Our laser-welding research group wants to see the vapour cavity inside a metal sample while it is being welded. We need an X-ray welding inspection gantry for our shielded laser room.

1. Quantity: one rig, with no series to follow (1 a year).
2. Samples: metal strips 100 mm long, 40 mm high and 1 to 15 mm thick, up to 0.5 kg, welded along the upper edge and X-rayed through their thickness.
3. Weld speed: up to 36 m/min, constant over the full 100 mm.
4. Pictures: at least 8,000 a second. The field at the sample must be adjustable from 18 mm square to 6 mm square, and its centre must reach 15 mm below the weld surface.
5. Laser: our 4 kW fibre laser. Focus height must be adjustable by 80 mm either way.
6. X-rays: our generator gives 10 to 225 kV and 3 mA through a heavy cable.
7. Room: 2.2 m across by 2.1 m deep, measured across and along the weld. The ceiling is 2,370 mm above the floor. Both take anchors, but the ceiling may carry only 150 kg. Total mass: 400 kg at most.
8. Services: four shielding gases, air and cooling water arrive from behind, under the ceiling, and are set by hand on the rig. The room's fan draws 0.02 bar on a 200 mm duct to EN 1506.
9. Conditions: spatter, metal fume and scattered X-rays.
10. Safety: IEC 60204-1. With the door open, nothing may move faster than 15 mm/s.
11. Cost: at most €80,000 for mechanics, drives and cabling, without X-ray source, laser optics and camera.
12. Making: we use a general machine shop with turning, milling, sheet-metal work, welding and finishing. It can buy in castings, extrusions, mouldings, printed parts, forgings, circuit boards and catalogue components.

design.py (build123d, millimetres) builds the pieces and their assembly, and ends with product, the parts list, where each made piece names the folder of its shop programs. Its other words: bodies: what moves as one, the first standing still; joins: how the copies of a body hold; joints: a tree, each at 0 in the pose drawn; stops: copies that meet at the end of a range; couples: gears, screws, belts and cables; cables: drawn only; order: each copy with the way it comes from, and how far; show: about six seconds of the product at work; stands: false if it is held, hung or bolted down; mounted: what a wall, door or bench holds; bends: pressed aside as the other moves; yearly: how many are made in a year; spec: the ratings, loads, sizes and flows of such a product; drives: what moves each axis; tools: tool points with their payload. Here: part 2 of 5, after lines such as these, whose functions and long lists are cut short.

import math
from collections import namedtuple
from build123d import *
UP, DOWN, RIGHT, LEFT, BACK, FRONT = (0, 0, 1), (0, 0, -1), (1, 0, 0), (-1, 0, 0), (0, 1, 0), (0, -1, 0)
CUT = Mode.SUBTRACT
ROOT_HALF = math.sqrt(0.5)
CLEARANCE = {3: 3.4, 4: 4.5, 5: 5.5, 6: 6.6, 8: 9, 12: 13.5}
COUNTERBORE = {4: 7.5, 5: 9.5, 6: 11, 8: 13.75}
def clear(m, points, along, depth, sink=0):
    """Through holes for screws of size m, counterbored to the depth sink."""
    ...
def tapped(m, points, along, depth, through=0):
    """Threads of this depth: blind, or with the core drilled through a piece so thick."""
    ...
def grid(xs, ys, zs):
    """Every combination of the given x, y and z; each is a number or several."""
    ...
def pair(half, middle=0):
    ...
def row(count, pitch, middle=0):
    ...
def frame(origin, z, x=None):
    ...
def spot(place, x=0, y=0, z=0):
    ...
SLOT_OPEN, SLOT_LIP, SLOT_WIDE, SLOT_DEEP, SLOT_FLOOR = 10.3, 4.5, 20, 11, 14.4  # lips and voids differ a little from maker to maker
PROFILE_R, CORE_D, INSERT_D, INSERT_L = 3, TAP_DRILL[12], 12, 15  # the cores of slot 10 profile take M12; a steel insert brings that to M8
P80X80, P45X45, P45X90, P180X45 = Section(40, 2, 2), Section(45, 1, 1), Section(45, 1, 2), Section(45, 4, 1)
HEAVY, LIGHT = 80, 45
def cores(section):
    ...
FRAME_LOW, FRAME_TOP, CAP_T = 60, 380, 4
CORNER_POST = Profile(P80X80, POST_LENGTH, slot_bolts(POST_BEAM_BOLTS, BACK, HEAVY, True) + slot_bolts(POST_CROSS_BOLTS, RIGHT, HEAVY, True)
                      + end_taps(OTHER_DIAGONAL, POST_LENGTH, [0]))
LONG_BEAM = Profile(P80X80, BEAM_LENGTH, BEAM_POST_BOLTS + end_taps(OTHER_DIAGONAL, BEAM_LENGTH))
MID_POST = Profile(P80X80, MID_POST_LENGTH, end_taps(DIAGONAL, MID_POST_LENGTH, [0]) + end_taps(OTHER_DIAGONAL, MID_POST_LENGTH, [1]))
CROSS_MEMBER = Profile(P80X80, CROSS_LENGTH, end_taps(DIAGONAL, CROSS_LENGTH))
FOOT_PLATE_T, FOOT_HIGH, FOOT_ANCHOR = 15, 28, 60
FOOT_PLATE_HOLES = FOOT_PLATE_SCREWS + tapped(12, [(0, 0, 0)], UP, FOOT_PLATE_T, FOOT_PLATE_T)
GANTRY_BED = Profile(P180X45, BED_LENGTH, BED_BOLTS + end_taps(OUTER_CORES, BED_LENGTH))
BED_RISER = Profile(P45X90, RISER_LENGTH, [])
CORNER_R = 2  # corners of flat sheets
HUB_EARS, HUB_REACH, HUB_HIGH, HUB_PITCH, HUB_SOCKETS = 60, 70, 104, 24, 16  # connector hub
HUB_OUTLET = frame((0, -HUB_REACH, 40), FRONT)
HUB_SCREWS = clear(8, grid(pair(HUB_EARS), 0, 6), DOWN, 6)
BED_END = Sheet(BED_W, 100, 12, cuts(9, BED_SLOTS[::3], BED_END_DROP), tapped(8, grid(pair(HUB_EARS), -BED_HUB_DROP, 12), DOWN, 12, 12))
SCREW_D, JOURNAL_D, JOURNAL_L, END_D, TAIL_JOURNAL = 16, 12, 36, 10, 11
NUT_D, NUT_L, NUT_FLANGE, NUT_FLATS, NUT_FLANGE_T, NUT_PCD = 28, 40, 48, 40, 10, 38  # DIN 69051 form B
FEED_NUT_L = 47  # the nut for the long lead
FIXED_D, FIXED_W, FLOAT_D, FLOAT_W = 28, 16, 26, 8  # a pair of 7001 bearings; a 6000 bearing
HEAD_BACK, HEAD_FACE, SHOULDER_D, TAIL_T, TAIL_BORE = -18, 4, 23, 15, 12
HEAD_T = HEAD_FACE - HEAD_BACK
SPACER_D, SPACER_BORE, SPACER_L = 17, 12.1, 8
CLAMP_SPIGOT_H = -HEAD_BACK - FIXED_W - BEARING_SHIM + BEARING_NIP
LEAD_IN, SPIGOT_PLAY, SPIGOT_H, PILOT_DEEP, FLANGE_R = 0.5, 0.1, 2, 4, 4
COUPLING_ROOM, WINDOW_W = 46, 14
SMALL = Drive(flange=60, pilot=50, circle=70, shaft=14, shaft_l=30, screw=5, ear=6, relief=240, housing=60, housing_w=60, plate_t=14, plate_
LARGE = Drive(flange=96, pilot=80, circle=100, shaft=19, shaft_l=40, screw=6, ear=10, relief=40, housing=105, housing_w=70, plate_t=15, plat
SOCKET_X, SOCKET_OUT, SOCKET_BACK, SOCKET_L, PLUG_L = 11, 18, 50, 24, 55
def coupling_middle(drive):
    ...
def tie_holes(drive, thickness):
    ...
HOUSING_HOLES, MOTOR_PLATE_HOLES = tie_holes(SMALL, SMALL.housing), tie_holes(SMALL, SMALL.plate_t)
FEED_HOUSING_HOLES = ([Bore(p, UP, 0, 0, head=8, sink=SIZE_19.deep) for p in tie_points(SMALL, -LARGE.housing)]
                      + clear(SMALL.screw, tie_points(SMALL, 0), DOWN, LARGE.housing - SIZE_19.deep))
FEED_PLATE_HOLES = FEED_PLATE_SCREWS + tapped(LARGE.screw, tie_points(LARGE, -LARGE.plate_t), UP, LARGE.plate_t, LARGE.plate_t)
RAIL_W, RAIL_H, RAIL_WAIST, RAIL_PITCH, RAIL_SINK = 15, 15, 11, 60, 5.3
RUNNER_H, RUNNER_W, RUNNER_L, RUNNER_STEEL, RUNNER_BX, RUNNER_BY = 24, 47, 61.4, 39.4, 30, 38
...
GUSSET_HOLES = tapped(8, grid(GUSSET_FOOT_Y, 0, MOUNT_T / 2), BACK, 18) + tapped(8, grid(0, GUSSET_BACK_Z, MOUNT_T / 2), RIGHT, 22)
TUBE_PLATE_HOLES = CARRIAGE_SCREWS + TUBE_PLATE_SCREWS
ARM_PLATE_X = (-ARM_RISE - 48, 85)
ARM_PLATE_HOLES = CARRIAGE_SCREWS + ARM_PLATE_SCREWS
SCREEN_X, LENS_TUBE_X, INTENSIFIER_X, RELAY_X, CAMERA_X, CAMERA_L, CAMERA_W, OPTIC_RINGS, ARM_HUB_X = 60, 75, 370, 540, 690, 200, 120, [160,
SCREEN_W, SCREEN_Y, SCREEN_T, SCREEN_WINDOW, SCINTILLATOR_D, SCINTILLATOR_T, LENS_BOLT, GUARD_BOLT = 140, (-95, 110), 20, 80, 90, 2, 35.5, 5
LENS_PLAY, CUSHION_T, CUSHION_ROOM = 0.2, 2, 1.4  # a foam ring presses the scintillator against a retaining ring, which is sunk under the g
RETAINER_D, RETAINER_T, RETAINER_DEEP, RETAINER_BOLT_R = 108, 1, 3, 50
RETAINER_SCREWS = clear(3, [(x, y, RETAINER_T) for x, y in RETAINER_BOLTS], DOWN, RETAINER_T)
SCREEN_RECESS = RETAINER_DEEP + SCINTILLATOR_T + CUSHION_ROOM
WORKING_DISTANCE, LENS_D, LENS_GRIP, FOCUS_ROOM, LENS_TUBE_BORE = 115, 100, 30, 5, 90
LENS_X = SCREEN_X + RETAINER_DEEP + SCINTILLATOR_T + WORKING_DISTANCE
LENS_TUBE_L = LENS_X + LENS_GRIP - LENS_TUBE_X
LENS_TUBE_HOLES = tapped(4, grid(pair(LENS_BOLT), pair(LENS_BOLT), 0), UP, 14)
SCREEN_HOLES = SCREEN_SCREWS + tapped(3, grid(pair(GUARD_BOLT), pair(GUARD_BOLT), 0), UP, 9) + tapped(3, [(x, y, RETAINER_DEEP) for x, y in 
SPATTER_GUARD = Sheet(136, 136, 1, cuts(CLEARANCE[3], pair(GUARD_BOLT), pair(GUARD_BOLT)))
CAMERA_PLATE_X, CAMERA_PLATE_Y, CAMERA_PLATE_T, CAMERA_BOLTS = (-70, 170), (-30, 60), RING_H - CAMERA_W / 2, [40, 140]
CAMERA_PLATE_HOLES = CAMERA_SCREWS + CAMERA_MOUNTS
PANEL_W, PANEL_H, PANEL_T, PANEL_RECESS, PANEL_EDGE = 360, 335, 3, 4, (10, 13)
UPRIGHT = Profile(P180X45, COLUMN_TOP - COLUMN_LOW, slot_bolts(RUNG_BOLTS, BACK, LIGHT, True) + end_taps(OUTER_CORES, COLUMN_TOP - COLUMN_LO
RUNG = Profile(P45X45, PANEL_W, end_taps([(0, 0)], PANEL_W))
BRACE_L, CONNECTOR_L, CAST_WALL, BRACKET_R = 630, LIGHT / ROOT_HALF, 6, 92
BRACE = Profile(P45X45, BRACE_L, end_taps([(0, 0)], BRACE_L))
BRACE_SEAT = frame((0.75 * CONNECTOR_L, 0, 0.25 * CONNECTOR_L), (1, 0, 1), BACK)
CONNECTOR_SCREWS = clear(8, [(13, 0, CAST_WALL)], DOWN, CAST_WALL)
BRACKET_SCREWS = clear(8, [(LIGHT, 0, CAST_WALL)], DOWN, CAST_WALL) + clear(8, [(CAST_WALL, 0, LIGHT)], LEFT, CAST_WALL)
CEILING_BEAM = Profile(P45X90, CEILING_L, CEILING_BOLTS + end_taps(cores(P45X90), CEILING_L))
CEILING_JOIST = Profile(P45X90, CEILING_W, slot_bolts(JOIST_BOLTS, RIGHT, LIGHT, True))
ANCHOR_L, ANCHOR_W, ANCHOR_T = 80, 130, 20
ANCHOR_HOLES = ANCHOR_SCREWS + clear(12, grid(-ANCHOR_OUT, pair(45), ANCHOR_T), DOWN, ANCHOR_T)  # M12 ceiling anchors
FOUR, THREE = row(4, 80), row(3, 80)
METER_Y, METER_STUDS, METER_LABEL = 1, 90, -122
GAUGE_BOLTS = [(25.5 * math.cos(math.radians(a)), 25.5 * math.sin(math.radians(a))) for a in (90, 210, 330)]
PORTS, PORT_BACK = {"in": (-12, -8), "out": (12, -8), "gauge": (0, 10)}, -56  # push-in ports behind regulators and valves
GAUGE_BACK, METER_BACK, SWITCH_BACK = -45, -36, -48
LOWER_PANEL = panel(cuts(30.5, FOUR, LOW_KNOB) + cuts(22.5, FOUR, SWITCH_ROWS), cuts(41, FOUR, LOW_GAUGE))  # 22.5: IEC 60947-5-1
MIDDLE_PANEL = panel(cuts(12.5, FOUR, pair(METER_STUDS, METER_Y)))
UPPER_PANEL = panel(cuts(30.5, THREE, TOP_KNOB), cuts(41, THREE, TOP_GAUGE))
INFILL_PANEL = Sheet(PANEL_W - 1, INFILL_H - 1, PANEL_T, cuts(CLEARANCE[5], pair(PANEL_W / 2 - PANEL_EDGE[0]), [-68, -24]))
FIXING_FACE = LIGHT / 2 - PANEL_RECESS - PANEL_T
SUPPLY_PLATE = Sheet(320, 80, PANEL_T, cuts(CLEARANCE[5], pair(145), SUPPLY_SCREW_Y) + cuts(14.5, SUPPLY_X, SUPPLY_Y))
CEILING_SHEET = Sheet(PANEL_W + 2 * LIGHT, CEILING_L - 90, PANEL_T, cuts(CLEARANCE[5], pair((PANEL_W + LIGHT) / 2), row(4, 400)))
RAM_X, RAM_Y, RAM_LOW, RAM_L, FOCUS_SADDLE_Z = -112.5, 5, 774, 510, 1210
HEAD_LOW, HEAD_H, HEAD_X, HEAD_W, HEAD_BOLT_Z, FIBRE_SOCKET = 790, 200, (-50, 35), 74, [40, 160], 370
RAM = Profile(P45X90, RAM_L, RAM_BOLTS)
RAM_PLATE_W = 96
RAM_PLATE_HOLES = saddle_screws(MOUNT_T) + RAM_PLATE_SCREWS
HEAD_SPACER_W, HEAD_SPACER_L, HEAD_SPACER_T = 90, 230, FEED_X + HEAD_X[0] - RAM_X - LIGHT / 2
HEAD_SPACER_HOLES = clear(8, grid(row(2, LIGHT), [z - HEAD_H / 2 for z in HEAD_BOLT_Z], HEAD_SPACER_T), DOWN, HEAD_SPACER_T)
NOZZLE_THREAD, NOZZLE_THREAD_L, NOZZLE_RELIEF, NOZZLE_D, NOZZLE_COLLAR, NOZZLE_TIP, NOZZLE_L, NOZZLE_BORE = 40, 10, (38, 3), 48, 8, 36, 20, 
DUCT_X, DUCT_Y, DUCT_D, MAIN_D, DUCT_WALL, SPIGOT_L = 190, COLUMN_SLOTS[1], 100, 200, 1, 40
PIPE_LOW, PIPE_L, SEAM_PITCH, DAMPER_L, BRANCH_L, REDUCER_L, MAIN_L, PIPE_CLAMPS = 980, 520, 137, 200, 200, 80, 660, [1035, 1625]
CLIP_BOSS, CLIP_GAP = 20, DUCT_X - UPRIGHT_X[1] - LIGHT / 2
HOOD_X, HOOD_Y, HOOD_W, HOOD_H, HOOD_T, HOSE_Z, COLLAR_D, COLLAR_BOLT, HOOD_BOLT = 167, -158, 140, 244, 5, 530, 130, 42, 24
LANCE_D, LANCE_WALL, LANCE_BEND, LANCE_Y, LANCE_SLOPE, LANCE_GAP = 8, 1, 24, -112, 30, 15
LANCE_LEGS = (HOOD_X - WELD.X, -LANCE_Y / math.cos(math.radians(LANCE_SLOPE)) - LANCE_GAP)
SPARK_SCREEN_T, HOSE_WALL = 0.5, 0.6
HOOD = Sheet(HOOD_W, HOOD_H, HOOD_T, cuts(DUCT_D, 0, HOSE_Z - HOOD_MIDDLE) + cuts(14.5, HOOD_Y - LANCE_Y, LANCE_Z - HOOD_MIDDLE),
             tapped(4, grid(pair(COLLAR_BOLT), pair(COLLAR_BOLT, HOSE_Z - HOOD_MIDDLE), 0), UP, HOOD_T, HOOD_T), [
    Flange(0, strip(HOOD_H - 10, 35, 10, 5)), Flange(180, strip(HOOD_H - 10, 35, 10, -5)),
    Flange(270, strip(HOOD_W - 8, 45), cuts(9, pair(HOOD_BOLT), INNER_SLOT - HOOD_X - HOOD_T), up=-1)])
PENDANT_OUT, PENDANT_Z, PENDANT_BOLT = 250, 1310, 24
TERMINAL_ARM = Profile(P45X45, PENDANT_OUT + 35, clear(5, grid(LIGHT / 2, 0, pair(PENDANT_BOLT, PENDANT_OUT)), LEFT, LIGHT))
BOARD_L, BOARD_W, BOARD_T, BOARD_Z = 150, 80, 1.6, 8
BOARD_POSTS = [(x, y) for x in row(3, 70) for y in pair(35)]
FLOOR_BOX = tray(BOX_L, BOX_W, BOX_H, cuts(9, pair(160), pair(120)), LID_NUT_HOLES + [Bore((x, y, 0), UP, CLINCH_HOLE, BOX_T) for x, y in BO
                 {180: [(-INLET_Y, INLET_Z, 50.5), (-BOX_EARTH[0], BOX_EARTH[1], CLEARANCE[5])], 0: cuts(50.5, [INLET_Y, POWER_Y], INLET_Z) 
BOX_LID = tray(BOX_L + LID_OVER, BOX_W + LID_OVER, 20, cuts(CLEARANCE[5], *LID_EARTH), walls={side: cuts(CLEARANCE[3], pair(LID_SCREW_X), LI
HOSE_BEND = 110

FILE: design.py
HOSE_WAY = [(DUCT_X, DUCT_Y, PIPE_LOW + 30), (DUCT_X, DUCT_Y, 915), (430, HOOD_Y, 685), (395, HOOD_Y, HOSE_Z), (HOOD_X + 8, HOOD_Y, HOSE_Z)]

# ---------------------------------------------------------------- sizes: holes and ports of bought units
RUNNER_TAPS = tapped(5, grid(pair(RUNNER_BX / 2), pair(RUNNER_BY / 2), RUNNER_H), DOWN, 8.9, 8.9)
CAMERA_TAPS = tapped(6, grid(0, CAMERA_W / 2, CAMERA_BOLTS), FRONT, 11)
HEAD_TAPS = tapped(8, grid(HEAD_X[0], row(2, LIGHT, RAM_Y), HEAD_BOLT_Z), RIGHT, 14)
HEAD_INLET = frame((10, HEAD_W / 2, 180), BACK)
TERMINAL_TAPS = tapped(5, grid(pair(PENDANT_BOLT), 0, 0), UP, 13)
SENSOR_L, SENSOR_PLUG_L = 64, 26
SENSOR_SCREWS, SENSOR_SOCKET = clear(5, grid(pair(SENSOR_BOLT), 0, 20), DOWN, 20, 10), frame((SENSOR_L / 2, 0, 11), RIGHT)
JUNCTION_SCREWS = clear(5, [(0, 0, 20)], DOWN, 20, 10)
TRUNKING_SCREWS = clear(5, grid(pair(100), 0, 2), DOWN, 2)
SOLENOID_SCREWS = clear(5, [(-20, 0, 20)], DOWN, 20, 10)
COUPLER_SCREWS = clear(5, grid([-95, 150], 0, 30), DOWN, 30, 20)
COUPLER_PORTS, COUPLER_OUTLET, GAS_OUTLET = FOUR + [x + PORTS["out"][0] for x in THREE], -155, 135
COLLAR_SCREWS = clear(4, grid(pair(COLLAR_BOLT), pair(COLLAR_BOLT), 2), DOWN, 2)
SERVICE_SCREWS, SERVICE_OUT, LUG_L, LUG_Z = clear(5, grid(pair(42), 0, 30), DOWN, 30, 20), 45, 22, 3
WATER_PORTS = [322, 385]
COIL_SOCKET, TUBE_EARTH_PAD = frame((38, 0, 385), RIGHT), frame((58, 0, 618), RIGHT, UP)
TUBE_EARTH_TAP = tapped(5, [tuple(TUBE_EARTH_PAD.position)], LEFT, 11)
BEACON_SCREWS = clear(5, grid(pair(44), 0, 3), DOWN, 3)
FIBRE_D, FIBRE_CLAMP_H = 12, 35
FIBRE_CLAMP_SCREWS = clear(5, grid(pair(13), 0, FIBRE_CLAMP_H), DOWN, FIBRE_CLAMP_H)
PUMP_PORT, PUMP_H = 70, 120
PUMP = frame((0, -PUMP_PORT, PUMP_AT), FRONT, RIGHT)
PUMP_SCREWS = clear(6, grid(pair(36), pair(36), 10), DOWN, 10)
PUMP_PORT_TAPS = tapped(6, [tuple(spot(PUMP, *h.at[:2])) for h in PUMP_SCREWS], BACK, 12, 12)
PUMP_DRIVE_SCREWS = clear(5, grid(pair(25), 0, 36), DOWN, 36, 26)
PUMP_TAPS = tapped(5, grid(pair(25), 0, PUMP_H), DOWN, 12)


def clip_screws(d):
    return clear(5, grid(6, pair(d / 2 + 14), 0), LEFT, 5.5)


def clip_taps(d):
    return tapped(5, grid(-0.5, pair(d / 2 + 14), 0), LEFT, 5.5, 5.5)


# ================================================================ features that many pieces share
def block(xs, ys, zs, mode=Mode.ADD):
    """A rectangular boss or cut between these limits."""
    with Locations((min(xs), min(ys), min(zs))):
        Box(*(max(v) - min(v) for v in (xs, ys, zs)), align=Align.MIN, mode=mode)


def rounds(*steps, at=Location(), mode=Mode.ADD):
    """Coaxial bosses or bores, each (diameter, from, to)."""
    for d, low, high in steps:
        with Locations(at * Pos(0, 0, (low + high) / 2)):
            Cylinder(d / 2, abs(high - low), mode=mode)


def hexagon(flats, low, high, mode=Mode.ADD):
    with BuildSketch(Plane.XY.offset(low)) as outline:
        RegularPolygon(flats / 2, 6, major_radius=False)
    extrude(outline.sketch, high - low, mode=mode)


def turned(points, mode=Mode.ADD):
    """A half section (radius, z), revolved about z."""
    with BuildSketch(Plane.XZ) as half:
        with BuildLine():
            Polyline(*points, close=True)
        make_face()
    revolve(half.sketch, Axis.Z, mode=mode)


def seat(d, mouth, floor):
    """A bore on the z axis with a lead-in chamfer at its mouth."""
    turned([(0, mouth), (d / 2 + LEAD_IN, mouth), (d / 2, mouth + math.copysign(LEAD_IN, floor - mouth)), (d / 2, floor), (0, floor)], CUT)


def drill(holes):
    """Cuts holes with their threads and counterbores, one pattern for each size."""
    patterns = {}
    for hole in holes:
        for d, depth in ((hole.d, hole.depth), (hole.thread, hole.thread_depth), (hole.head, hole.sink)):
            if d:
                patterns.setdefault((d, depth), []).append(frame(hole.at, hole.along))
    for (d, depth), mouths in patterns.items():
        with Locations(*mouths):
            Cylinder(d / 2, depth, align=(Align.CENTER, Align.CENTER, Align.MIN), mode=CUT)


def outline_of(points, plane=Plane.XY):
    with BuildSketch(plane) as shape:
        with BuildLine():
            Polyline(*points, close=True)
        make_face()
    return shape.sketch


def t_slots(places):
    """Cuts slots into the sketch in hand; each place is (x, y, turn), and an unturned slot opens toward +y."""
    side = [(SLOT_OPEN / 2, 1), (SLOT_OPEN / 2, -SLOT_LIP), (SLOT_WIDE / 2, -SLOT_LIP), (SLOT_WIDE / 2, (SLOT_WIDE - SLOT_FLOOR) / 2 - SLOT_DEEP), (SLOT_FLOOR / 2, -SLOT_DEEP)]
    with Locations(*[Location((x, y, 0), turn) for x, y, turn in places]):
        Polygon(*[(-x, y) for x, y in side], *side[::-1], align=None, mode=CUT)


def profile_section(section):
    w, h = section.nx * section.cell, section.ny * section.cell
    with BuildSketch() as shape:
        RectangleRounded(w, h, PROFILE_R)
        t_slots([(x, side * h / 2, 90 - 90 * side) for x in row(section.nx, section.cell) for side in (1, -1)])
        t_slots([(side * w / 2, y, -90 * side) for y in row(section.ny, section.cell) for side in (1, -1)])
        with Locations(*cores(section)):
            Circle(CORE_D / 2, mode=CUT)
        if section is P80X80:  # a cross-shaped void
            for size in ((73, 14), (14, 73), (26, 26)):
                Rectangle(*size, mode=CUT)
        elif section is not P45X45:  # a void between each two cells
            places = [Location((x, 0, 0)) for x in row(section.nx - 1, LIGHT)] or [Location((0, 0, 0), 90)]
            with Locations(*places):
                Rectangle(19, 39, mode=CUT)
                Rectangle(24, 16, mode=CUT)
    return shape.sketch


def slotted(profile):
    with BuildPart() as bar:
        extrude(profile_section(profile.section), profile.length, UP)
        drill(profile.holes)
    return bar.part


def folded(sheet):
    t = sheet.t
    with BuildPart() as metal:
        with BuildSketch():
            if sheet.flanges:
                Rectangle(sheet.w, sheet.h)
            else:
                RectangleRounded(sheet.w, sheet.h, CORNER_R)
            for x, y, d in sheet.cuts:
                with Locations((x, y)):
                    Circle(d / 2, mode=CUT)
        extrude(amount=t)
        for flange in sheet.flanges:
            edge = Rot(0, 0, flange.side) * Pos((sheet.h if flange.side % 180 else sheet.w) / 2, 0, 2 * t if flange.up > 0 else -t)  # the bend's axis
            (start, _), (end, _) = flange.outline[:2]
            with BuildSketch(Plane(edge * frame((0, end, 0), FRONT, RIGHT))):
                Circle(2 * t)
                Circle(t, mode=CUT)
                Rectangle(2 * t, 2 * t, align=(Align.MIN, Align.MAX if flange.up > 0 else Align.MIN), mode=Mode.INTERSECT)
            extrude(amount=end - start)
            with BuildSketch(Plane(edge * frame((t, 0, 0), RIGHT, BACK))):
                Polygon(*[(s, flange.up * out) for s, out in flange.outline][::flange.up], align=None)
                for s, out, d in flange.cuts:
                    with Locations((s, flange.up * out)):
                        Circle(d / 2, mode=CUT)
            extrude(amount=t)
        drill(sheet.holes)
    return metal.part


def plate(xs, ys, thickness, holes):
    with BuildPart() as flat:
        block(xs, ys, (0, thickness))
        drill(holes)
    return flat.part


# ================================================================ made pieces
def module_body(slide):
    ends = (slide.start, slide.end)
    with BuildPart() as body:
        block(ends, pair(BODY_W / 2), (0, BODY_H))
        block(ends, pair(BODY_INSIDE / 2), (BODY_FLOOR, BODY_H), CUT)
        block(ends, pair(SEAT_W / 2), (RAIL_SEAT, BODY_FLOOR), CUT)  # the rail's seat
        for side in (-1, 1):
            block(ends, pair(SLOT_OPEN / 2, side * BOTTOM_SLOT), (0, SLOT_DEEP), CUT)  # a groove for screw heads
            face, lip, floor = (side * (BODY_W / 2 - depth) for depth in (0, SLOT_LIP, SLOT_DEEP))
            for z in (LOW_SLOT, HIGH_SLOT):  # T-slots
                block(ends, (face, lip), pair(SLOT_OPEN / 2, z), CUT)
                block(ends, (lip, floor), pair(SLOT_WIDE / 2, z), CUT)
        drill(rail_taps(slide) + body_holes(slide))
    return body.part


def tower_body(slide):
    with BuildPart() as body:
        block((slide.start, slide.end), pair(TOWER_W / 2), (0, TOWER_SIDE))
        block((slide.start, slide.end), pair(TOWER_W / 2 - TOWER_WALL), (TOWER_FLOOR + TOWER_SEAT, TOWER_SIDE), CUT)
        for y in pair(TOWER_RAIL):  # the rails' seats
            block((slide.start, slide.end), pair(SEAT_W / 2, y), (TOWER_FLOOR, TOWER_FLOOR + TOWER_SEAT), CUT)
        drill(rail_taps(slide) + tower_holes(slide))
    return body.part


def fixed_end(width, ys, holes):
    with BuildPart() as end:
        block(pair(width / 2), ys, (HEAD_BACK, HEAD_FACE))
        rounds((SHOULDER_D, HEAD_BACK, HEAD_FACE), mode=CUT)
        seat(FIXED_D, HEAD_BACK, 0)  # H7
        drill(holes)
    return end.part


def floating_end(width, ys, holes):
    with BuildPart() as end:
        block(pair(width / 2), ys, (0, TAIL_T))
        seat(FLOAT_D, 0, TAIL_BORE)  # H7
        drill(holes)
    return end.part


def nut_holder(ys, length, depth, holes):
    with BuildPart() as holder:
        block(pair(NUT_BLOCK_W / 2), ys, (0, length))
        seat(NUT_D, 0, depth)  # H7
        drill(holes)
    return holder.part


def housing_for(drive, holes):
    with BuildPart() as housing:
        with BuildSketch():
            RectangleRounded(drive.housing_w, drive.housing_w, FLANGE_R)
        extrude(amount=-drive.housing)
        rounds((FIXED_D - SPIGOT_PLAY, 0, CLAMP_SPIGOT_H))  # this spigot centres the housing and clamps the outer rings
        seat(COUPLING_ROOM, -drive.housing, drive.coupling.deep - drive.housing)
        rounds((SHOULDER_D, -drive.housing, HEAD_T), mode=CUT)
        with BuildSketch(Plane.XZ):  # a window to the coupling's clamp screws
            with Locations((0, coupling_middle(drive) - HEAD_BACK)):
                SlotOverall(drive.coupling.window, WINDOW_W, rotation=90)
        extrude(amount=drive.flange, mode=CUT)
        drill(holes)
    return housing.part


def adapter_for(drive, holes):
    with BuildPart() as adapter:
        with BuildSketch():
            RectangleRounded(drive.flange, drive.flange, drive.plate_r)
        extrude(amount=-drive.plate_t)
        rounds((COUPLING_ROOM - SPIGOT_PLAY, 0, SPIGOT_H))  # spigot in the housing
        seat(drive.pilot, -drive.plate_t, PILOT_DEEP - drive.plate_t)
        rounds((SHOULDER_D, -drive.plate_t, SPIGOT_H), mode=CUT)
        drill(holes)
    return adapter.part


def make_stop_block():
    with BuildPart() as stop:
        block(pair(BLOCK_W / 2), STOP_Y, (0, STOP_T))
        rounds((STOP_ARCH, 0, STOP_T), mode=CUT)  # an arch over the screw
        block(pair(STOP_ARCH / 2), (BLOCK_Y[0], 0), (0, STOP_T), CUT)
        drill(STOP_BLOCK_HOLES)
    return stop.part


def make_spacer_ring():
    with BuildPart() as ring:
        rounds((SPACER_D, 0, SPACER_L))
        rounds((SPACER_BORE, 0, SPACER_L), mode=CUT)
    return ring.part


def make_saddle():
    with BuildPart() as saddle:
        block(pair(CARRIAGE_L / 2), pair(BODY_W / 2), (0, SADDLE_T))
        block(pair(CARRIAGE_L / 2), pair(STRIP_WAY / 2), (SADDLE_T - STRIP_WAY_DEEP, SADDLE_T), CUT)  # the cover strip passes here
        drill(SADDLE_HOLES)
    return saddle.part


def make_tower_carriage():
    ends = pair(TOWER_CARRIAGE_L / 2)
    with BuildPart() as carriage:
        block(ends, pair(TOWER_CARRIAGE_W / 2), (0, TOWER_CARRIAGE_T))
        block(ends, pair(TOWER_WAY / 2), (TOWER_WEB, TOWER_CARRIAGE_T), CUT)  # the cover passes here
        block(ends, pair(NUT_WAY / 2), (0, NUT_WAY_DEEP), CUT)  # the nut block sits here
        drill(TOWER_CARRIAGE_HOLES)
    return carriage.part


def clamp_section():
    return outline_of([(-CLAMP_IN, CLAMP_RELIEF), (CLAMP_OUT - CLAMP_HEEL, CLAMP_RELIEF), (CLAMP_OUT - CLAMP_HEEL, 0), (CLAMP_OUT, 0), (CLAMP_OUT, CLAMP_H),
                       (-CLAMP_NOSE, CLAMP_H), (-CLAMP_NOSE, CLAMP_LEDGE), (-CLAMP_IN, CLAMP_LEDGE)])


def clamp_bar(length, holes):
    with BuildPart() as bar:
        extrude(Plane.YZ * clamp_section(), length / 2, both=True)
        drill(holes)
    return bar.part


def make_vice_riser():
    waist, foot = VICE_RISER_STEP
    with BuildPart() as riser:
        block(pair(VICE_RISER_L / 2), pair(VICE_RISER_W / 2), (0, foot))
        block(pair(VICE_RISER_L / 2), pair(waist / 2), (foot, VICE_RISER_H))
        drill(VICE_RISER_HOLES)
    return riser.part


def make_vice_body():
    with BuildPart() as vice:
        block(pair(VICE_L / 2), VICE_Y, (0, VICE_H))
        block(pair(VICE_L / 2), (VICE_Y[0] + VICE_WALL, VICE_Y[1] - FIXED_JAW), (VICE_H - VICE_DEEP, VICE_H), CUT)  # takes the jaw and a sample of 1 to 15
        block(pair(VICE_L / 2), (VICE_Y[0], VICE_Y[0] + VICE_WALL), (VICE_H - VICE_LOW, VICE_H), CUT)  # the field's lower edge passes here
        drill(VICE_HOLES)
    return vice.part


def make_vice_screw():
    with BuildPart() as screw:
        rounds((VICE_NECK, 0, VICE_GROOVE[1]), (VICE_PILOT, 0, VICE_GROOVE[0]), (VICE_PILOT, VICE_GROOVE[1], VICE_THREAD_Z[0]))
        (start, end), lead = VICE_THREAD_Z, (VICE_THREAD - VICE_PILOT) / 2
        turned([(0, start), (VICE_PILOT / 2, start), (VICE_THREAD / 2, start + lead), (VICE_THREAD / 2, end), (0, end)])
        hexagon(VICE_KEY, end - VICE_KEY_DEEP, end, CUT)  # for a loose key
    return screw.part


def under_band(middle, ends, lift):
    """Seen from the side, what lies under the sealing band's way, raised by lift; the carriage stands at middle."""
    low, high = BAND_Z + lift, BAND_TOP + lift
    with BuildSketch(Plane.XZ) as side:
        with BuildLine():
            for way, end in zip((-1, 1), ends):
                crest, turn, foot = (middle + way * (CARRIAGE_L + k * BAND_RAMP) / 2 for k in range(3))
                Line((middle, high), (crest, high))
                TangentArc((crest, high), (turn, (low + high) / 2), tangent=(way, 0))
                TangentArc((foot, low), (turn, (low + high) / 2), tangent=(-way, 0))
                Polyline((foot, low), (end, low), (end, AXIS_Z), (middle, AXIS_Z))
        make_face()
    return side.sketch


def make_band_guide():
    with BuildPart() as shoe:
        block((CARRIAGE_L / 2 + 0.5, CARRIAGE_L / 2 + BAND_GUIDE_L), pair(BAND_GUIDE_W / 2), (SADDLE_Z, MODULE_H))
        extrude(under_band(0, pair(TABLE_L), BAND_T + BAND_PLAY + 0.05), STRIP_WAY / 2, both=True, mode=CUT)  # its roof lays the band back on the tapes
        drill(BAND_GUIDE_SCREWS)
    return shoe.part


def make_gas_lance():
    with BuildPart() as lance:
        with BuildLine() as way:
            FilletPolyline((0, 0), (LANCE_LEGS[0], 0), LANCE_LEGS, radius=LANCE_BEND)
        with BuildSketch(Plane.YZ):
            Circle(LANCE_D / 2)
            Circle(LANCE_D / 2 - LANCE_WALL, mode=CUT)
        sweep(path=way.wire())
    return lance.part


def make_tube_shelf():
    with BuildPart() as shelf:
        extrude(outline_of(SHELF_OUTLINE), SHELF_T, UP)
        drill(SHELF_HOLES)
    return shelf.part


def make_tube_gusset():
    with BuildPart() as gusset:
        extrude(outline_of(GUSSET_OUTLINE), MOUNT_T, UP)
        drill(GUSSET_HOLES)
    return gusset.part


def make_ring_saddle():
    with BuildPart() as saddle:
        block(pair(RING_W / 2), (RING_GAP, RING_H), pair(RING_T / 2))
        chamfer(saddle.edges().filter_by(Axis.Z).group_by(Axis.Y)[-1].sort_by(Axis.X)[-1], RING_RELIEF)
        Cylinder(BARREL_D / 2, RING_T, mode=CUT)
        drill(RING_SADDLE_HOLES)
    return saddle.part


def make_ring_cap():
    with BuildPart() as cap:
        with BuildSketch() as side:
            Polygon(*[(-x, y) for x, y in RING_CAP_SIDE], *RING_CAP_SIDE[::-1], align=None)
            fillet([v for v in side.vertices() if abs(abs(v.X) - RING_CAP_SIDE[2][0]) < 0.1], 9)
            Circle(BARREL_D / 2, mode=CUT)
        extrude(amount=RING_T / 2, both=True)
        drill(RING_CAP_HOLES)
    return cap.part


def make_scintillator_frame():
    with BuildPart() as holder:
        block(pair(SCREEN_W / 2), SCREEN_Y, (0, SCREEN_T))
        rounds((SCREEN_WINDOW, 0, SCREEN_T), (SCINTILLATOR_D + 1, 0, SCREEN_RECESS), (RETAINER_D + 1, 0, RETAINER_DEEP), mode=CUT)
        seat(BARREL_D + LENS_PLAY, SCREEN_T, LENS_TUBE_X - SCREEN_X)  # a light-tight seat on the lens tube
        drill(SCREEN_HOLES)
    return holder.part


def make_scintillator_retainer():
    with BuildPart() as ring:
        rounds((RETAINER_D, 0, RETAINER_T))
        rounds((SCREEN_WINDOW, 0, RETAINER_T), mode=CUT)
        drill(RETAINER_SCREWS)
    return ring.part


def make_lens_tube():
    with BuildPart() as tube:
        rounds((BARREL_D, 0, LENS_TUBE_L))
        chamfer(tube.edges().filter_by(GeomType.CIRCLE), LEAD_IN)
        rounds((LENS_TUBE_BORE, 0, LENS_TUBE_L), mode=CUT)
        seat(LENS_D + SPIGOT_PLAY, LENS_TUBE_L, LENS_TUBE_L - LENS_GRIP - FOCUS_ROOM)
        drill(LENS_TUBE_HOLES)
    return tube.part


def make_gas_nozzle():
    relief, width = NOZZLE_RELIEF
    with BuildPart() as nozzle:
        turned([(NOZZLE_BORE / 2, -NOZZLE_L), (NOZZLE_TIP / 2, -NOZZLE_L), (NOZZLE_D / 2, -NOZZLE_COLLAR), (NOZZLE_D / 2, 0), (relief / 2, 0), (relief / 2, width),
                (NOZZLE_THREAD / 2, width), (NOZZLE_THREAD / 2, NOZZLE_THREAD_L - 1), (NOZZLE_THREAD / 2 - 1, NOZZLE_THREAD_L), (NOZZLE_BORE / 2, NOZZLE_THREAD_L)])
    return nozzle.part


def make_switch_board():
    with BuildPart() as board:
        with BuildSketch():
            Rectangle(BOARD_L, BOARD_W)
            with Locations(*BOARD_POSTS):
                Circle(1.6, mode=CUT)
        extrude(amount=BOARD_T)
    return board.part


def make_corner_post():
    return slotted(CORNER_POST)


def make_long_beam():
    return slotted(LONG_BEAM)


def make_mid_post():
    return slotted(MID_POST)


def make_cross_member():
    return slotted(CROSS_MEMBER)


def make_gantry_bed():
    return slotted(GANTRY_BED)


def make_bed_riser():
    return slotted(BED_RISER)


def make_upright():
    return slotted(UPRIGHT)


def make_rung():
    return slotted(RUNG)


def make_brace():
    return slotted(BRACE)


def make_ceiling_beam():
    return slotted(CEILING_BEAM)


def make_ceiling_joist():
    return slotted(CEILING_JOIST)


def make_ram():
    return slotted(RAM)


def make_tube_arm():
    return slotted(TUBE_ARM)


def make_feed_body():
    return module_body(FEED)


def make_cross_body():
    return module_body(CROSS)


def make_focus_body():
    return module_body(FOCUS)


def make_arm_body():
    return module_body(ARM)


def make_tube_lift_body():
    return tower_body(TUBE_LIFT)


def make_detector_lift_body():
    return tower_body(DETECTOR_LIFT)


def make_clamp_bar():
    return clamp_bar(CLAMP_L, CLAMP_HOLES)


def make_feed_clamp_bar():
    return clamp_bar(FEED_CLAMP_L, FEED_CLAMP_HOLES)


def make_band_clamp():
    return folded(BAND_CLAMP)


def make_switch_shield():
    return folded(SWITCH_SHIELD)


def make_tower_side_plate():
    return folded(SIDE_PLATE)


def make_window_guard():
    return folded(WINDOW_GUARD)


def make_supply_plate():
    return folded(SUPPLY_PLATE)


def make_cross_cover():
    return folded(cover(CROSS))


def make_focus_cover():
    return folded(cover(FOCUS))


def make_arm_cover():
    return folded(cover(ARM))


def make_tube_lift_cover():
    return folded(cover(TUBE_LIFT))


def make_detector_lift_cover():
    return folded(cover(DETECTOR_LIFT))


def make_end_cap():
    return folded(END_CAP)


def make_bed_end_plate():
    return folded(BED_END)


def make_stand():
    return folded(STAND)


def make_stand_foot():
    return folded(STAND_FOOT)


def make_spatter_tray():
    return folded(SPATTER_TRAY)


def make_nose_steady():
    with BuildPart() as steady:
        block(STEADY_X, (STEADY_TOP, RING_H), (0, STEADY_T))
        seat(NOSE_D, STEADY_T, 0)  # H7
        block((STEADY_X[0], 0), pair(STEADY_SLIT / 2), (0, STEADY_T), CUT)
        drill(STEADY_HOLES)
    return steady.part


def make_spatter_guard():
    return folded(SPATTER_GUARD)


def make_lower_panel():
    return folded(LOWER_PANEL)


def make_middle_panel():
    return folded(MIDDLE_PANEL)


def make_upper_panel():
    return folded(UPPER_PANEL)


def make_infill_panel():
    return folded(INFILL_PANEL)


def make_ceiling_sheet():
    return folded(CEILING_SHEET)


def make_fume_hood():
    return folded(HOOD)


def make_terminal_arm():
    return slotted(TERMINAL_ARM)


def make_floor_box():
    return folded(FLOOR_BOX)


def make_box_lid():
    return folded(BOX_LID)

def make_bearing_block():
    return fixed_end(BLOCK_W, BLOCK_Y, BEARING_BLOCK_HOLES)


def make_feed_head_plate():
    return fixed_end(BODY_W, FEED_PLATE_Y, FEED_HEAD_HOLES)


def make_feed_tail_plate():
    return floating_end(BODY_W, FEED_PLATE_Y, FEED_TAIL_HOLES)


def make_tower_head_plate():
    return fixed_end(TOWER_W, TOWER_PLATE_Y, TOWER_HEAD_HOLES)


def make_tail_plate():
    return floating_end(BODY_W, PLATE_Y, TAIL_PLATE_HOLES)


def make_tower_tail_plate():
    return floating_end(TOWER_W, TOWER_PLATE_Y, TOWER_TAIL_HOLES)


def make_nut_block():
    return nut_holder(NUT_BLOCK_Y, CARRIAGE_L, FEED_NUT_L + 1, NUT_BLOCK_HOLES)


def make_tower_nut_block():
    return nut_holder(TOWER_BLOCK_Y, TOWER_BLOCK_L, TOWER_BLOCK_L, TOWER_BLOCK_HOLES)


def make_coupling_housing():
    return housing_for(SMALL, HOUSING_HOLES)


def make_feed_coupling_housing():
    return housing_for(LARGE, FEED_HOUSING_HOLES)


def make_motor_plate():
    return adapter_for(SMALL, MOTOR_PLATE_HOLES)


def make_feed_motor_plate():
    return adapter_for(LARGE, FEED_PLATE_HOLES)


def make_foot_plate():
    return plate(pair(HEAVY / 2), pair(HEAVY / 2), FOOT_PLATE_T, FOOT_PLATE_HOLES)


def make_rail_bearer():
    with BuildPart() as bearer:
        block(pair(BEARER_L / 2), pair(BEARER_W / 2), (0, BEARER_H + BEARER_LIP))
        block(pair(BEARER_L / 2), pair(SEAT_W / 2), (BEARER_H, BEARER_H + BEARER_LIP), CUT)  # the rail's seat
        drill(BEARER_HOLES)
    return bearer.part


def make_shoe():
    return plate(pair(SHOE_L / 2), pair(SHOE_W / 2), SHOE_T, SHOE_HOLES)


def make_cross_table():
    return plate(CROSS_TABLE_X, pair(CROSS_TABLE_W / 2), CROSS_TABLE_T, CROSS_TABLE_HOLES)


def make_sample_table():
    return plate(pair(TABLE_L / 2), pair(TABLE_W / 2), TABLE_T, TABLE_HOLES)


def make_vice_jaw():
    return plate(pair(VICE_L / 2), pair(VICE_DEEP / 2), JAW_T, JAW_HOLES)


def make_tube_plate():
    return plate(pair(TOWER_W / 2), pair(TOWER_W / 2), MOUNT_T, TUBE_PLATE_HOLES)


def make_arm_plate():
    return plate(ARM_PLATE_X, pair(TOWER_W / 2), MOUNT_T, ARM_PLATE_HOLES)


def make_camera_plate():
    return plate(CAMERA_PLATE_X, CAMERA_PLATE_Y, CAMERA_PLATE_T, CAMERA_PLATE_HOLES)


def make_anchor_plate():
    return plate(pair(ANCHOR_L / 2), pair(ANCHOR_W / 2), ANCHOR_T, ANCHOR_HOLES)


def make_ram_plate():
    return plate(pair(CARRIAGE_L / 2), pair(RAM_PLATE_W / 2), MOUNT_T, RAM_PLATE_HOLES)


def make_head_spacer():
    return plate(pair(HEAD_SPACER_W / 2), pair(HEAD_SPACER_L / 2), HEAD_SPACER_T, HEAD_SPACER_HOLES)


# ================================================================ bought pieces, modelled to their outer sizes
def cap_screw(m, length):
    head, key = {4: (7, 3), 5: (8.5, 4), 6: (10, 5), 8: (13, 6)}[m]
    with BuildPart() as screw:
        rounds((m, -length, 0), (head, 0, m))
        hexagon(key, m / 2, m, CUT)
    return screw.part


def button_screw(m, length):
    head, high, key = {3: (5.7, 1.65, 2), 4: (7.6, 2.2, 2.5), 5: (9.5, 2.75, 3)}[m]
    with BuildPart() as screw:
        turned([(0, -length), (m / 2, -length), (m / 2, 0), (head / 2, 0), (head / 2, high / 4), (head / 4, high), (0, high)])
        hexagon(key, high / 3, high, CUT)
    return screw.part


def hex_nut(m, flats, high):
    with BuildPart() as nut:
        hexagon(flats, 0, high)
        rounds((m, 0, high), mode=CUT)
    return nut.part


def plain_ring(bore, d, high):
    with BuildPart() as ring:
        rounds((d, 0, high))
        rounds((bore, 0, high), mode=CUT)
    return ring.part


def stepped(*steps, bores=()):
    with BuildPart() as part:
        rounds(*steps)
        rounds(*bores, mode=CUT)
    return part.part


def hammer_head(neck):
    """It drops into a slot along x and turns a quarter; its shoulders lie on z = 0."""
    length, width, thick, bevel = 19.5, 9.8, 6, 2.5
    with BuildPart() as head:
        turned([(0, 0), (length / 2, 0), (length / 2, bevel - thick), (length / 2 - bevel, -thick), (0, -thick)])
        block(pair(width / 2), pair(length), (-thick, 0), Mode.INTERSECT)
        with BuildSketch() as plan:  # the neck's two sharp corners stop the turn
            Rectangle(width, width)
            fillet([v for v in plan.vertices() if v.X * v.Y > 0], 4.6)
        extrude(amount=neck)
    return head.part


def hammer_nut(m):
    with BuildPart() as nut:
        add(hammer_head(2.5))
        rounds((m, -6, 2.5), mode=CUT)
    return nut.part


def make_fixing_block():
    with BuildPart() as fixing:
        block(pair(12), pair(FIXING_FACE), (0, 20))
        with Locations((0, 0, -SLOT_LIP)):
            add(hammer_head(SLOT_LIP))
        rounds((5, -FIXING_FACE, FIXING_FACE), at=frame((0, 0, PANEL_EDGE[0]), BACK), mode=CUT)
    return fixing.part


def profile_cap(section):
    with BuildPart() as cap:
        with BuildSketch():
            RectangleRounded(section.nx * section.cell, section.ny * section.cell, PROFILE_R)
        extrude(amount=CAP_T)
        chamfer(cap.edges().group_by(Axis.Z)[-1], 1)
        for x, y in cores(section):
            rounds((CORE_D + 0.09, -8, 0), at=Pos(x, y))  # tight in the core bores
    return cap.part


def make_brace_connector():
    with BuildPart() as wedge:
        extrude(outline_of([(0, 0), (CONNECTOR_L, 0), (CONNECTOR_L / 2, CONNECTOR_L / 2)], Plane.XZ), LIGHT / 2, both=True)
        reach = CONNECTOR_L - CAST_WALL / ROOT_HALF
        extrude(outline_of([(0, CAST_WALL), (reach - CAST_WALL, CAST_WALL), (0, reach)], Plane.XZ), LIGHT / 2 - 4, both=True, mode=CUT)
        rounds((9, -CAST_WALL, 0), (15, -40, -CAST_WALL), at=BRACE_SEAT, mode=CUT)
        drill(CONNECTOR_SCREWS)
    return wedge.part


def make_corner_bracket():
    with BuildPart() as bracket:
        for radius, corner, half, mode in ((BRACKET_R, 0, 21, Mode.ADD), (BRACKET_R - 3, CAST_WALL, 18, CUT)):
            with BuildSketch(Plane.XZ):
                Circle(radius)
                with Locations((corner, corner)):
                    Rectangle(radius, radius, align=Align.MIN, mode=Mode.INTERSECT)
            extrude(amount=half, both=True, mode=mode)
        drill(BRACKET_SCREWS)
        for hole in BRACKET_SCREWS:  # ways in for screw and key
            rounds((16, -BRACKET_R, 0), at=frame(hole.at, hole.along), mode=CUT)
    return bracket.part


def make_levelling_foot():
    with BuildPart() as foot:
        turned([(0, 0), (25, 0), (25, 4), (11, 18), (6, 21), (0, 21)])
        hexagon(17, 21, FOOT_HIGH)
        rounds((12, FOOT_HIGH, FOOT_HIGH + 50))
        with BuildSketch():  # the lug for an M10 floor anchor
            SlotCenterPoint((0, FOOT_ANCHOR / 2), (0, FOOT_ANCHOR), 40)
            with Locations((0, FOOT_ANCHOR)):
                Circle(5.5, mode=CUT)
        extrude(amount=6)
    return foot.part


def rail_section(play=0):
    w, n, h = RAIL_W / 2 + play, RAIL_WAIST / 2 + play, RAIL_H + play
    side = [(w, 0), (w, 6.75), (n, 8.7), (n, 10.2), (w, 12), (w, h - 0.75), (w - 0.75, h)]
    return outline_of(side + [(-y, z) for y, z in side[::-1]], Plane.YZ)


def rail_screws(xs):
    return clear(4, grid(xs, 0, RAIL_H), DOWN, RAIL_H, RAIL_SINK)


def guide_rail(length, xs):
    with BuildPart() as rail:
        extrude(rail_section(), length / 2, both=True)
        drill(rail_screws(xs))
    return rail.part


def runner_block():
    with BuildPart() as runner:
        block(pair(RUNNER_L / 2), pair(16), (4.3, RUNNER_H - 1))
        block(pair(RUNNER_STEEL / 2), pair(RUNNER_W / 2), (RUNNER_H - 8.9, RUNNER_H))
        extrude(rail_section(0.05), RUNNER_L, both=True, mode=CUT)
        drill(RUNNER_TAPS)
    return runner.part


def ball_screw(slide):
    groove = slide.end + FLOAT_W
    return stepped((END_D, coupling_middle(slide.motor.drive) + slide.motor.drive.coupling.star / 2, -JOURNAL_L), (JOURNAL_D, -JOURNAL_L, 0), (SCREW_D, 0, slide.end),
                   (END_D, slide.end, groove), (9.6, groove, groove + 1.1), (END_D, groove + 1.1, slide.end + TAIL_JOURNAL))  # DIN 471 groove


def ball_nut(length=NUT_L):
    with BuildPart() as nut:
        with BuildSketch():
            Circle(NUT_FLANGE / 2)
            Rectangle(NUT_FLANGE, NUT_FLATS, mode=Mode.INTERSECT)
            for count, start in ((4, 45), (2, 0)):
                with PolarLocations(NUT_PCD / 2, count, start):
                    Circle(CLEARANCE[5] / 2, mode=CUT)
        extrude(amount=-NUT_FLANGE_T)
        rounds((NUT_D - 0.02, 0, length))
        rounds((SCREW_D + 0.2, -NUT_FLANGE_T, length), mode=CUT)
    return nut.part


def jaws(size, turn, low, high, mode=Mode.ADD):
    """Two opposite jaws of a coupling hub."""
    with BuildSketch(Plane.XY.offset(low)) as claws:
        with PolarLocations(0, 2, turn):
            Polygon((8, -3), (22, -9), (22, 9), (8, 3), align=None)
        if mode is Mode.ADD:
            Circle((size.d - 1) / 2, mode=Mode.INTERSECT)
    extrude(claws.sketch, high - low, mode=mode)


def coupling_hub(size, bore):
    ends = (size.star / 2, size.star / 2 + size.hub)
    with BuildPart() as hub:
        rounds((size.d, *ends))
        jaws(size, 0, 1 - ends[0], ends[0])
        rounds((bore, *ends), mode=CUT)
        block((0, size.d), pair(0.5), (ends[0] + 2, ends[1]), CUT)  # the clamp's slit and its screw's socket
        rounds((size.hub / 2, 5, size.d), at=frame((0.36 * size.d, 0, sum(ends) / 2), FRONT), mode=CUT)
    return hub.part


def coupling_star(size):
    with BuildPart() as star:
        rounds((size.d - 1, -size.star / 2, size.star / 2))
        for turn in (0, 90):
            jaws(size, turn, -size.star, size.star, CUT)
    return star.part


def socket_places(motor):
    """The mouths of the power and encoder sockets."""
    return [frame((x, motor.drive.flange / 2 + SOCKET_OUT, SOCKET_BACK - motor.length + motor.plugs * SOCKET_L / 2), (0, 0, motor.plugs)) for x in pair(SOCKET_X)]


def motor_case(motor):
    drive = motor.drive
    notch = drive.flange - drive.circle * ROOT_HALF + COUNTERBORE[drive.screw] + 1
    with BuildPart() as case:
        with BuildSketch():
            RectangleRounded(drive.flange, drive.flange, FLANGE_R)
        extrude(amount=-motor.length)
        chamfer(case.edges().group_by(Axis.Z)[0], 2)
        with BuildSketch(Plane.XY.offset(-drive.ear)):  # the corners are relieved for the flange screws
            with GridLocations(drive.flange, drive.flange, 2, 2):
                RectangleRounded(notch, notch, 4)
        extrude(amount=-drive.relief, mode=CUT)
        for z in (-25, 70 - motor.length):  # seams of the bearing shield and the encoder cap
            with BuildSketch(Plane.XY.offset(z)):
                Rectangle(drive.flange, drive.flange)
                Rectangle(drive.flange - 2, drive.flange - 2, mode=CUT)
            extrude(amount=1, mode=CUT)
        rounds((drive.pilot - 0.02, 0, 2.5))
        for place in socket_places(motor):
            block(pair(10, place.position.X), (drive.flange / 2, place.position.Y + 11), pair(SOCKET_L / 2, SOCKET_BACK - motor.length))
            rounds((17, 0, 10), at=place)  # M17 x 1
        rounds((drive.shaft + 0.06, 30 - motor.length, 2.5), (drive.flange / 2 + 1, 69.9 - motor.length, -24.9), mode=CUT)
        drill(tie_holes(drive, drive.ear))
    return case.part


def motor_rotor(motor):
    return stepped((motor.drive.shaft, 31 - motor.length, motor.drive.shaft_l), (motor.drive.flange / 2, 70 - motor.length, -25))


def make_switch_junction():
    return plate(pair(JUNCTION_L / 2), pair(8.5), 20, JUNCTION_SCREWS)


def make_distance_sensor():
    with BuildPart() as sensor:
        block(pair(SENSOR_L / 2), pair(11), (0, 20))
        rounds((12, 0, 10), at=SENSOR_SOCKET)  # M12 x 1
        drill(SENSOR_SCREWS)
    return sensor.part


def hub_socket(k):
    return frame((row(4, HUB_PITCH)[k % 4], HUB_REACH, row(HUB_SOCKETS // 4, HUB_PITCH, HUB_HIGH / 2)[k // 4]), BACK)


def make_connector_hub():
    with BuildPart() as hub:
        with BuildSketch():
            RectangleRounded(100, 80, 5)
        extrude(amount=HUB_HIGH)
        block(pair(HUB_EARS + 8), pair(15), (0, 6))
        for k in range(HUB_SOCKETS):
            rounds((18, -30, -12), (15, -12, 0), at=hub_socket(k))
        rounds((66, -30, -20), (60, -20, 0), at=HUB_OUTLET)
        drill(HUB_SCREWS)
    return hub.part


def make_slotted_trunking():
    with BuildPart() as trunking:
        block(pair(125), pair(22), (0, 30))
        block(pair(125), pair(20), (2, 30), CUT)
        with Locations((0, 0, 30)), GridLocations(16, 0, 15, 1):
            Box(6, 50, 24, mode=CUT)
        drill(TRUNKING_SCREWS)
    return trunking.part


def make_tube_nose():
    with BuildPart() as nose:
        turned([(0, -14), (11, -14), (15, -8), (15, 10), (NOSE_D / 2, 20), (NOSE_D / 2, 300), (18, 300), (18, 310), (0, 310)])
        rounds((14, 0, WINDOW_OUT), at=Rot(0, 90 + TUBE_SLANT, 0))  # beryllium window
    return nose.part


def make_tube_coil():
    with BuildPart() as coil:
        rounds((52, 300, 345), (46, 345, 360), (52, 360, 410), (36, 410, 420))
        rounds((36, 300, 311), mode=CUT)
        for z in WATER_PORTS:
            rounds((20, 0, 36), at=frame((0, 0, z), FRONT))
        rounds((14, -20, 0), at=COIL_SOCKET)
    return coil.part


def make_tube_body():
    with BuildPart() as body:
        turned([(0, 421), (18, 421), (18, 410), (30, 410), (30, 424), (BARREL_D / 2, 430), (BARREL_D / 2, 630), (35, 640), (35, TUBE_L), (0, TUBE_L)])
        rounds((50, -PUMP_PORT, 0), at=PUMP)
        block(pair(44), (-PUMP_PORT, 12 - PUMP_PORT), pair(44, PUMP_AT))  # the pump's flange
        rounds((18, -10, 0), at=TUBE_EARTH_PAD)  # bare metal
        drill(PUMP_PORT_TAPS + TUBE_EARTH_TAP)
    return body.part


def make_vacuum_pump():
    with BuildPart() as pump:
        block(pair(44), pair(44), (0, 10))
        rounds((76, 10, PUMP_H), *[(86, z, z + 4) for z in row(4, 10, 90)])
        block(pair(28), pair(50), (25, 60))  # water manifold and backing port
        drill(PUMP_SCREWS + PUMP_TAPS)
    return pump.part


def make_pump_drive():
    with BuildPart() as drive:
        with BuildSketch():
            RectangleRounded(90, 80, 8)
        extrude(amount=36)
        drill(PUMP_DRIVE_SCREWS)
    return drive.part


def make_telecentric_lens():
    length = INTENSIFIER_X - LENS_X
    with BuildPart() as lens:
        turned([(0, 6), (LENS_TUBE_BORE / 2, 6), (LENS_TUBE_BORE / 2, 0), (LENS_D / 2, 0), (LENS_D / 2, 80), (35, 100), (35, 120), (39, 120), (39, 150), (35, 150),
                (35, length), (21, length), (21, length + 6), (0, length + 6)])
    return lens.part


def make_camera():
    with BuildPart() as camera:
        with BuildSketch():
            RectangleRounded(CAMERA_W, CAMERA_W, 8)
        extrude(amount=CAMERA_L)
        rounds((42, 0, 9), mode=CUT)  # M42 x 1 lens mount
        with Locations(*grid(pair(CAMERA_W / 2), row(6, 10, -15), 120)):  # vents
            Box(4, 4, 100, mode=CUT)
        drill(CAMERA_TAPS)
    return camera.part


def make_laser_head():
    with BuildPart() as head:
        block(HEAD_X, pair(HEAD_W / 2), (0, HEAD_H))
        chamfer(head.edges().filter_by(Axis.Z), 3)
        rounds((66, -10, 0))
        block(pair(25), (-HEAD_W / 2 - 5, 0), (10, 26))  # drawer of the protective glass
        for z in (55, 150):  # lens adjusters
            rounds((20, 0, HEAD_W / 2 + 10), at=frame((-30, 0, z), FRONT))
        rounds((22, 0, 20), at=HEAD_INLET)
        rounds((NOZZLE_THREAD, -10, 3), mode=CUT)
        drill(HEAD_TAPS)
    return head.part


def make_head_camera():
    with BuildPart() as camera:
        block((HEAD_X[1], HEAD_X[1] + 32), (-34, 10), (-10, 85))
        fillet(camera.edges().filter_by(Axis.Z), 3)
    return camera.part


def make_gauge_case():
    with BuildPart() as case:
        rounds((12, GAUGE_BACK, -26), (40, -26, 0), (61, 0, 2), (44, 2, 7))
        rounds((36, 3, 7), mode=CUT)
        rounds((4, 3, 6.5))
        with BuildSketch(Plane.XY.offset(5.5)):  # pointer
            Rectangle(24, 1.5, rotation=50)
        extrude(amount=0.5)
        with Locations(*[(x, y, 2) for x, y in GAUGE_BOLTS]):
            Hole(CLEARANCE[3] / 2)
    return case.part


def valve_body():
    block(pair(20), pair(20), (-48, -PANEL_T))
    rounds((30, -PANEL_T, 8))  # M30 x 1.5
    for x, y in PORTS.values():
        rounds((11, PORT_BACK, -48), at=Pos(x, y))


def make_regulator():
    with BuildPart() as regulator:
        valve_body()
        rounds((27, 8, 32))
        with Locations((0, 0, 24)), PolarLocations(14, 8):
            Cylinder(2, 16, mode=CUT)
    return regulator.part


def make_lever_valve():
    with BuildPart() as valve:
        valve_body()
        rounds((10, 8, 28))
    return valve.part


def make_valve_lever():
    with BuildPart() as lever:
        rounds((18, 16, 31))
        block((-12, 42), pair(4), (24, 31))
        rounds((10, 16, 28), mode=CUT)
    return lever.part


def make_flowmeter_body():
    with BuildPart() as meter:
        block(pair(13), pair(105), (0, 22))
        block(pair(8), (-62, 68), (10, 22), CUT)
        for y in pair(METER_STUDS):
            rounds((12, -16, 0), (10, METER_BACK, -16), at=Pos(0, y))  # M12 x 1
    return meter.part


def make_switch_body():
    with BuildPart() as switch:
        rounds((22, -16, 0), (29, 0, 9))  # M22 x 1.5
        block(pair(7), pair(7), (SWITCH_BACK, -16))
        block(pair(14), (0, 36), (0, 2))  # legend holder
        rounds((16, -2, 9), mode=CUT)
    return switch.part


def make_switch_knob():
    with BuildPart() as knob:
        rounds((16, -2, 9), (23, 9, 13))
        with BuildSketch(Plane.XY.offset(13)):
            SlotOverall(26, 7, rotation=120)
        extrude(amount=13)
    return knob.part


def make_solenoid_valve():
    with BuildPart() as valve:
        block((-30, 12), pair(14), (0, 20))
        block((12, 42), pair(11), (1, 27))  # coil
        rounds((11, 20, 30))
        rounds((11, 14, 24), at=frame((0, 0, 9), BACK))
        drill(SOLENOID_SCREWS)
    return valve.part


def make_tube_coupler():
    with BuildPart() as coupler:
        block(pair(170), pair(16), (0, 30))
        for x in COUPLER_PORTS:
            rounds((11, 30, 40), at=Pos(x, 0))
        rounds((22, 16, 36), at=frame((COUPLER_OUTLET, 0, 15), BACK))
        rounds((14, 16, 26), at=frame((GAS_OUTLET, 0, 15), BACK))
        drill(COUPLER_SCREWS)
    return coupler.part


def make_service_coupler():
    with BuildPart() as coupler:
        block(pair(52), pair(16), (0, 30))
        rounds((28, 30, SERVICE_OUT))
        for x, d in zip(row(3, 24), (12, 16, 12)):  # water in, backing line, water out
            rounds((d, 16, 40), at=frame((x, 0, 15), BACK))
        drill(SERVICE_SCREWS)
    return coupler.part


def make_earth_lug():
    with BuildPart() as lug:
        rounds((9.5, 0, 1))
        block((0, 10), pair(2.4), (0, 1))
        rounds((5.6, 8, LUG_L), at=frame((0, 0, LUG_Z), RIGHT))
        rounds((5.3, 0, 1), mode=CUT)
    return lug.part


def make_earth_nut():
    with BuildPart() as nut:
        hexagon(8, 0, 4.7)
        rounds((7, 4.7, 6.2))
        rounds((5, 0, 6.2), mode=CUT)
    return nut.part


def duct_wall(d, low, high, male=False, at=Location()):
    """A length of duct; a male end slides into a plain one."""
    bore = d - 2 * DUCT_WALL * male
    with BuildSketch(Plane(at * Pos(0, 0, low))) as ring:
        Circle(bore / 2 + DUCT_WALL)
        Circle(bore / 2, mode=CUT)
    extrude(ring.sketch, high - low)


def spiral_duct(d, length):
    with BuildPart() as pipe:
        rounds((d + 2 * DUCT_WALL, 0, length))
        for z in row(int((length - 100) // SEAM_PITCH), SEAM_PITCH, length / 2 + (40 if d == DUCT_D else -40)):  # the lock seam, turn by turn
            with BuildSketch(Plane(Pos(0, 0, z) * Rot(0, -20, 0))):
                Ellipse((d / 2 + 2.5) / math.cos(math.radians(20)), d / 2 + 2.5)
            extrude(amount=5, dir=UP)
        rounds((d, 0, length), mode=CUT)
    return pipe.part


def make_damper():
    with BuildPart() as damper:
        rounds((DUCT_D, -SPIGOT_L, 0), (DUCT_D + 2 * DUCT_WALL, 0, DAMPER_L), (DUCT_D + 6, 0, 5), (DUCT_D + 6, 155, 160))
        spindle = Rot(0, 0, 20) * frame((0, 0, 60), FRONT, UP)
        rounds((66, 0, 85), at=spindle)
        rounds((62, 60, 85), at=spindle, mode=CUT)
        with Locations(spindle * Pos(0, 0, 72)):  # the handle in its cup
            Box(56, 10, 26)
        rounds((DUCT_D - 2 * DUCT_WALL, -SPIGOT_L, DAMPER_L), (DUCT_D, DAMPER_L - SPIGOT_L - 2, DAMPER_L), mode=CUT)
        rounds((DUCT_D - 1, -0.5, 0.5), at=spindle * Rot(90, 0, 0))  # the blade turns and locks; it is drawn open and fast
    return damper.part


def bend_end(d, angle):
    """Where a pressed bend of radius d ends; it turns toward x."""
    return Pos(d, 0, 0) * Rot(0, angle, 0) * Pos(-d, 0, 0)


def pressed_bend(d, angle):
    with BuildPart() as bend:
        with BuildSketch():
            Circle(d / 2 + 2 * DUCT_WALL)
            Circle(d / 2 - DUCT_WALL - 0.5, mode=CUT)
        revolve(axis=Axis((d, 0, 0), BACK), revolution_arc=angle)
        duct_wall(d, -SPIGOT_L, 0, True)
        duct_wall(d, 0, SPIGOT_L, True, bend_end(d, angle))
    return bend.part


def make_reducer():
    small, large, t = DUCT_D / 2, MAIN_D / 2, DUCT_WALL
    with BuildPart() as reducer:
        turned([(small - t, -SPIGOT_L), (small, -SPIGOT_L), (small, 0), (small + 4, 0), (80, 8), (80, 24), (large + t, 34), (large + t, REDUCER_L),
                (large, REDUCER_L), (large, 35), (80 - t, 25), (80 - t, 9), (small + 4, 1.5), (small - t, 1.5)])
    return reducer.part


def make_fume_hose():
    with BuildPart() as hose:
        with BuildLine() as way:
            FilletPolyline(*HOSE_WAY, radius=HOSE_BEND)
        with BuildSketch(Plane(HOSE_WAY[0], z_dir=DOWN)):
            Circle(DUCT_D / 2 + DUCT_WALL + HOSE_WALL)
            Circle(DUCT_D / 2 + DUCT_WALL, mode=CUT)
        sweep(path=way.wire())
    return hose.part


def make_hose_collar():
    with BuildPart() as collar:
        rounds((COLLAR_D, 0, 2), (DUCT_D + 2 * DUCT_WALL, 2, 38))
        rounds((DUCT_D, 0, 38), mode=CUT)
        drill(COLLAR_SCREWS)
    return collar.part


def clip_half(d, side):
    """Half of a pipe clip; the one toward -x has the nut for the rod."""
    with BuildPart() as half:
        rounds((d + 10, -12, 12))
        block(pair(6), pair(d / 2 + 22), pair(10))
        block((side * 0.5, side * d), pair(d), pair(12), Mode.INTERSECT)
        if side < 0:
            rounds((20, d / 2, d / 2 + CLIP_BOSS), at=frame((0, 0, 0), LEFT))
            rounds((8, d / 2 + 7, d / 2 + CLIP_BOSS), at=frame((0, 0, 0), LEFT), mode=CUT)
        rounds((d + 2 * DUCT_WALL, -12, 12), mode=CUT)
        drill(clip_taps(d) if side < 0 else clip_screws(d))
    return half.part


def make_circlip():
    with BuildPart() as clip:
        with BuildSketch():
            Circle(6.6)
            with Locations((6.3, 0)):
                Rectangle(3.6, 8.4)
                Rectangle(6, 2.4, mode=CUT)
                with GridLocations(0, 5.4, 1, 2):
                    Circle(0.75, mode=CUT)
            Circle(4.8, mode=CUT)
        extrude(amount=1)
    return clip.part


def make_hand_terminal():
    with BuildPart() as terminal:
        with BuildSketch():
            RectangleRounded(70, 170, 18)
        extrude(amount=45)
        fillet(terminal.edges().group_by(Axis.Z)[-1], 8)
        block(pair(22), (25, 62), (43, 45), CUT)  # display
        drill(TERMINAL_TAPS)
    return terminal.part


def buffer_post(length):
    with BuildPart() as post:
        hexagon(10, 0, length)
        rounds((4, -8, 0))
        rounds((4, length - 10, length), mode=CUT)
    return post.part


def gland(thread, flats, high):
    with BuildPart() as fitting:
        rounds((thread, -12, 0), (flats - 2, 8, high))
        hexagon(flats, 0, 8)
    return fitting.part
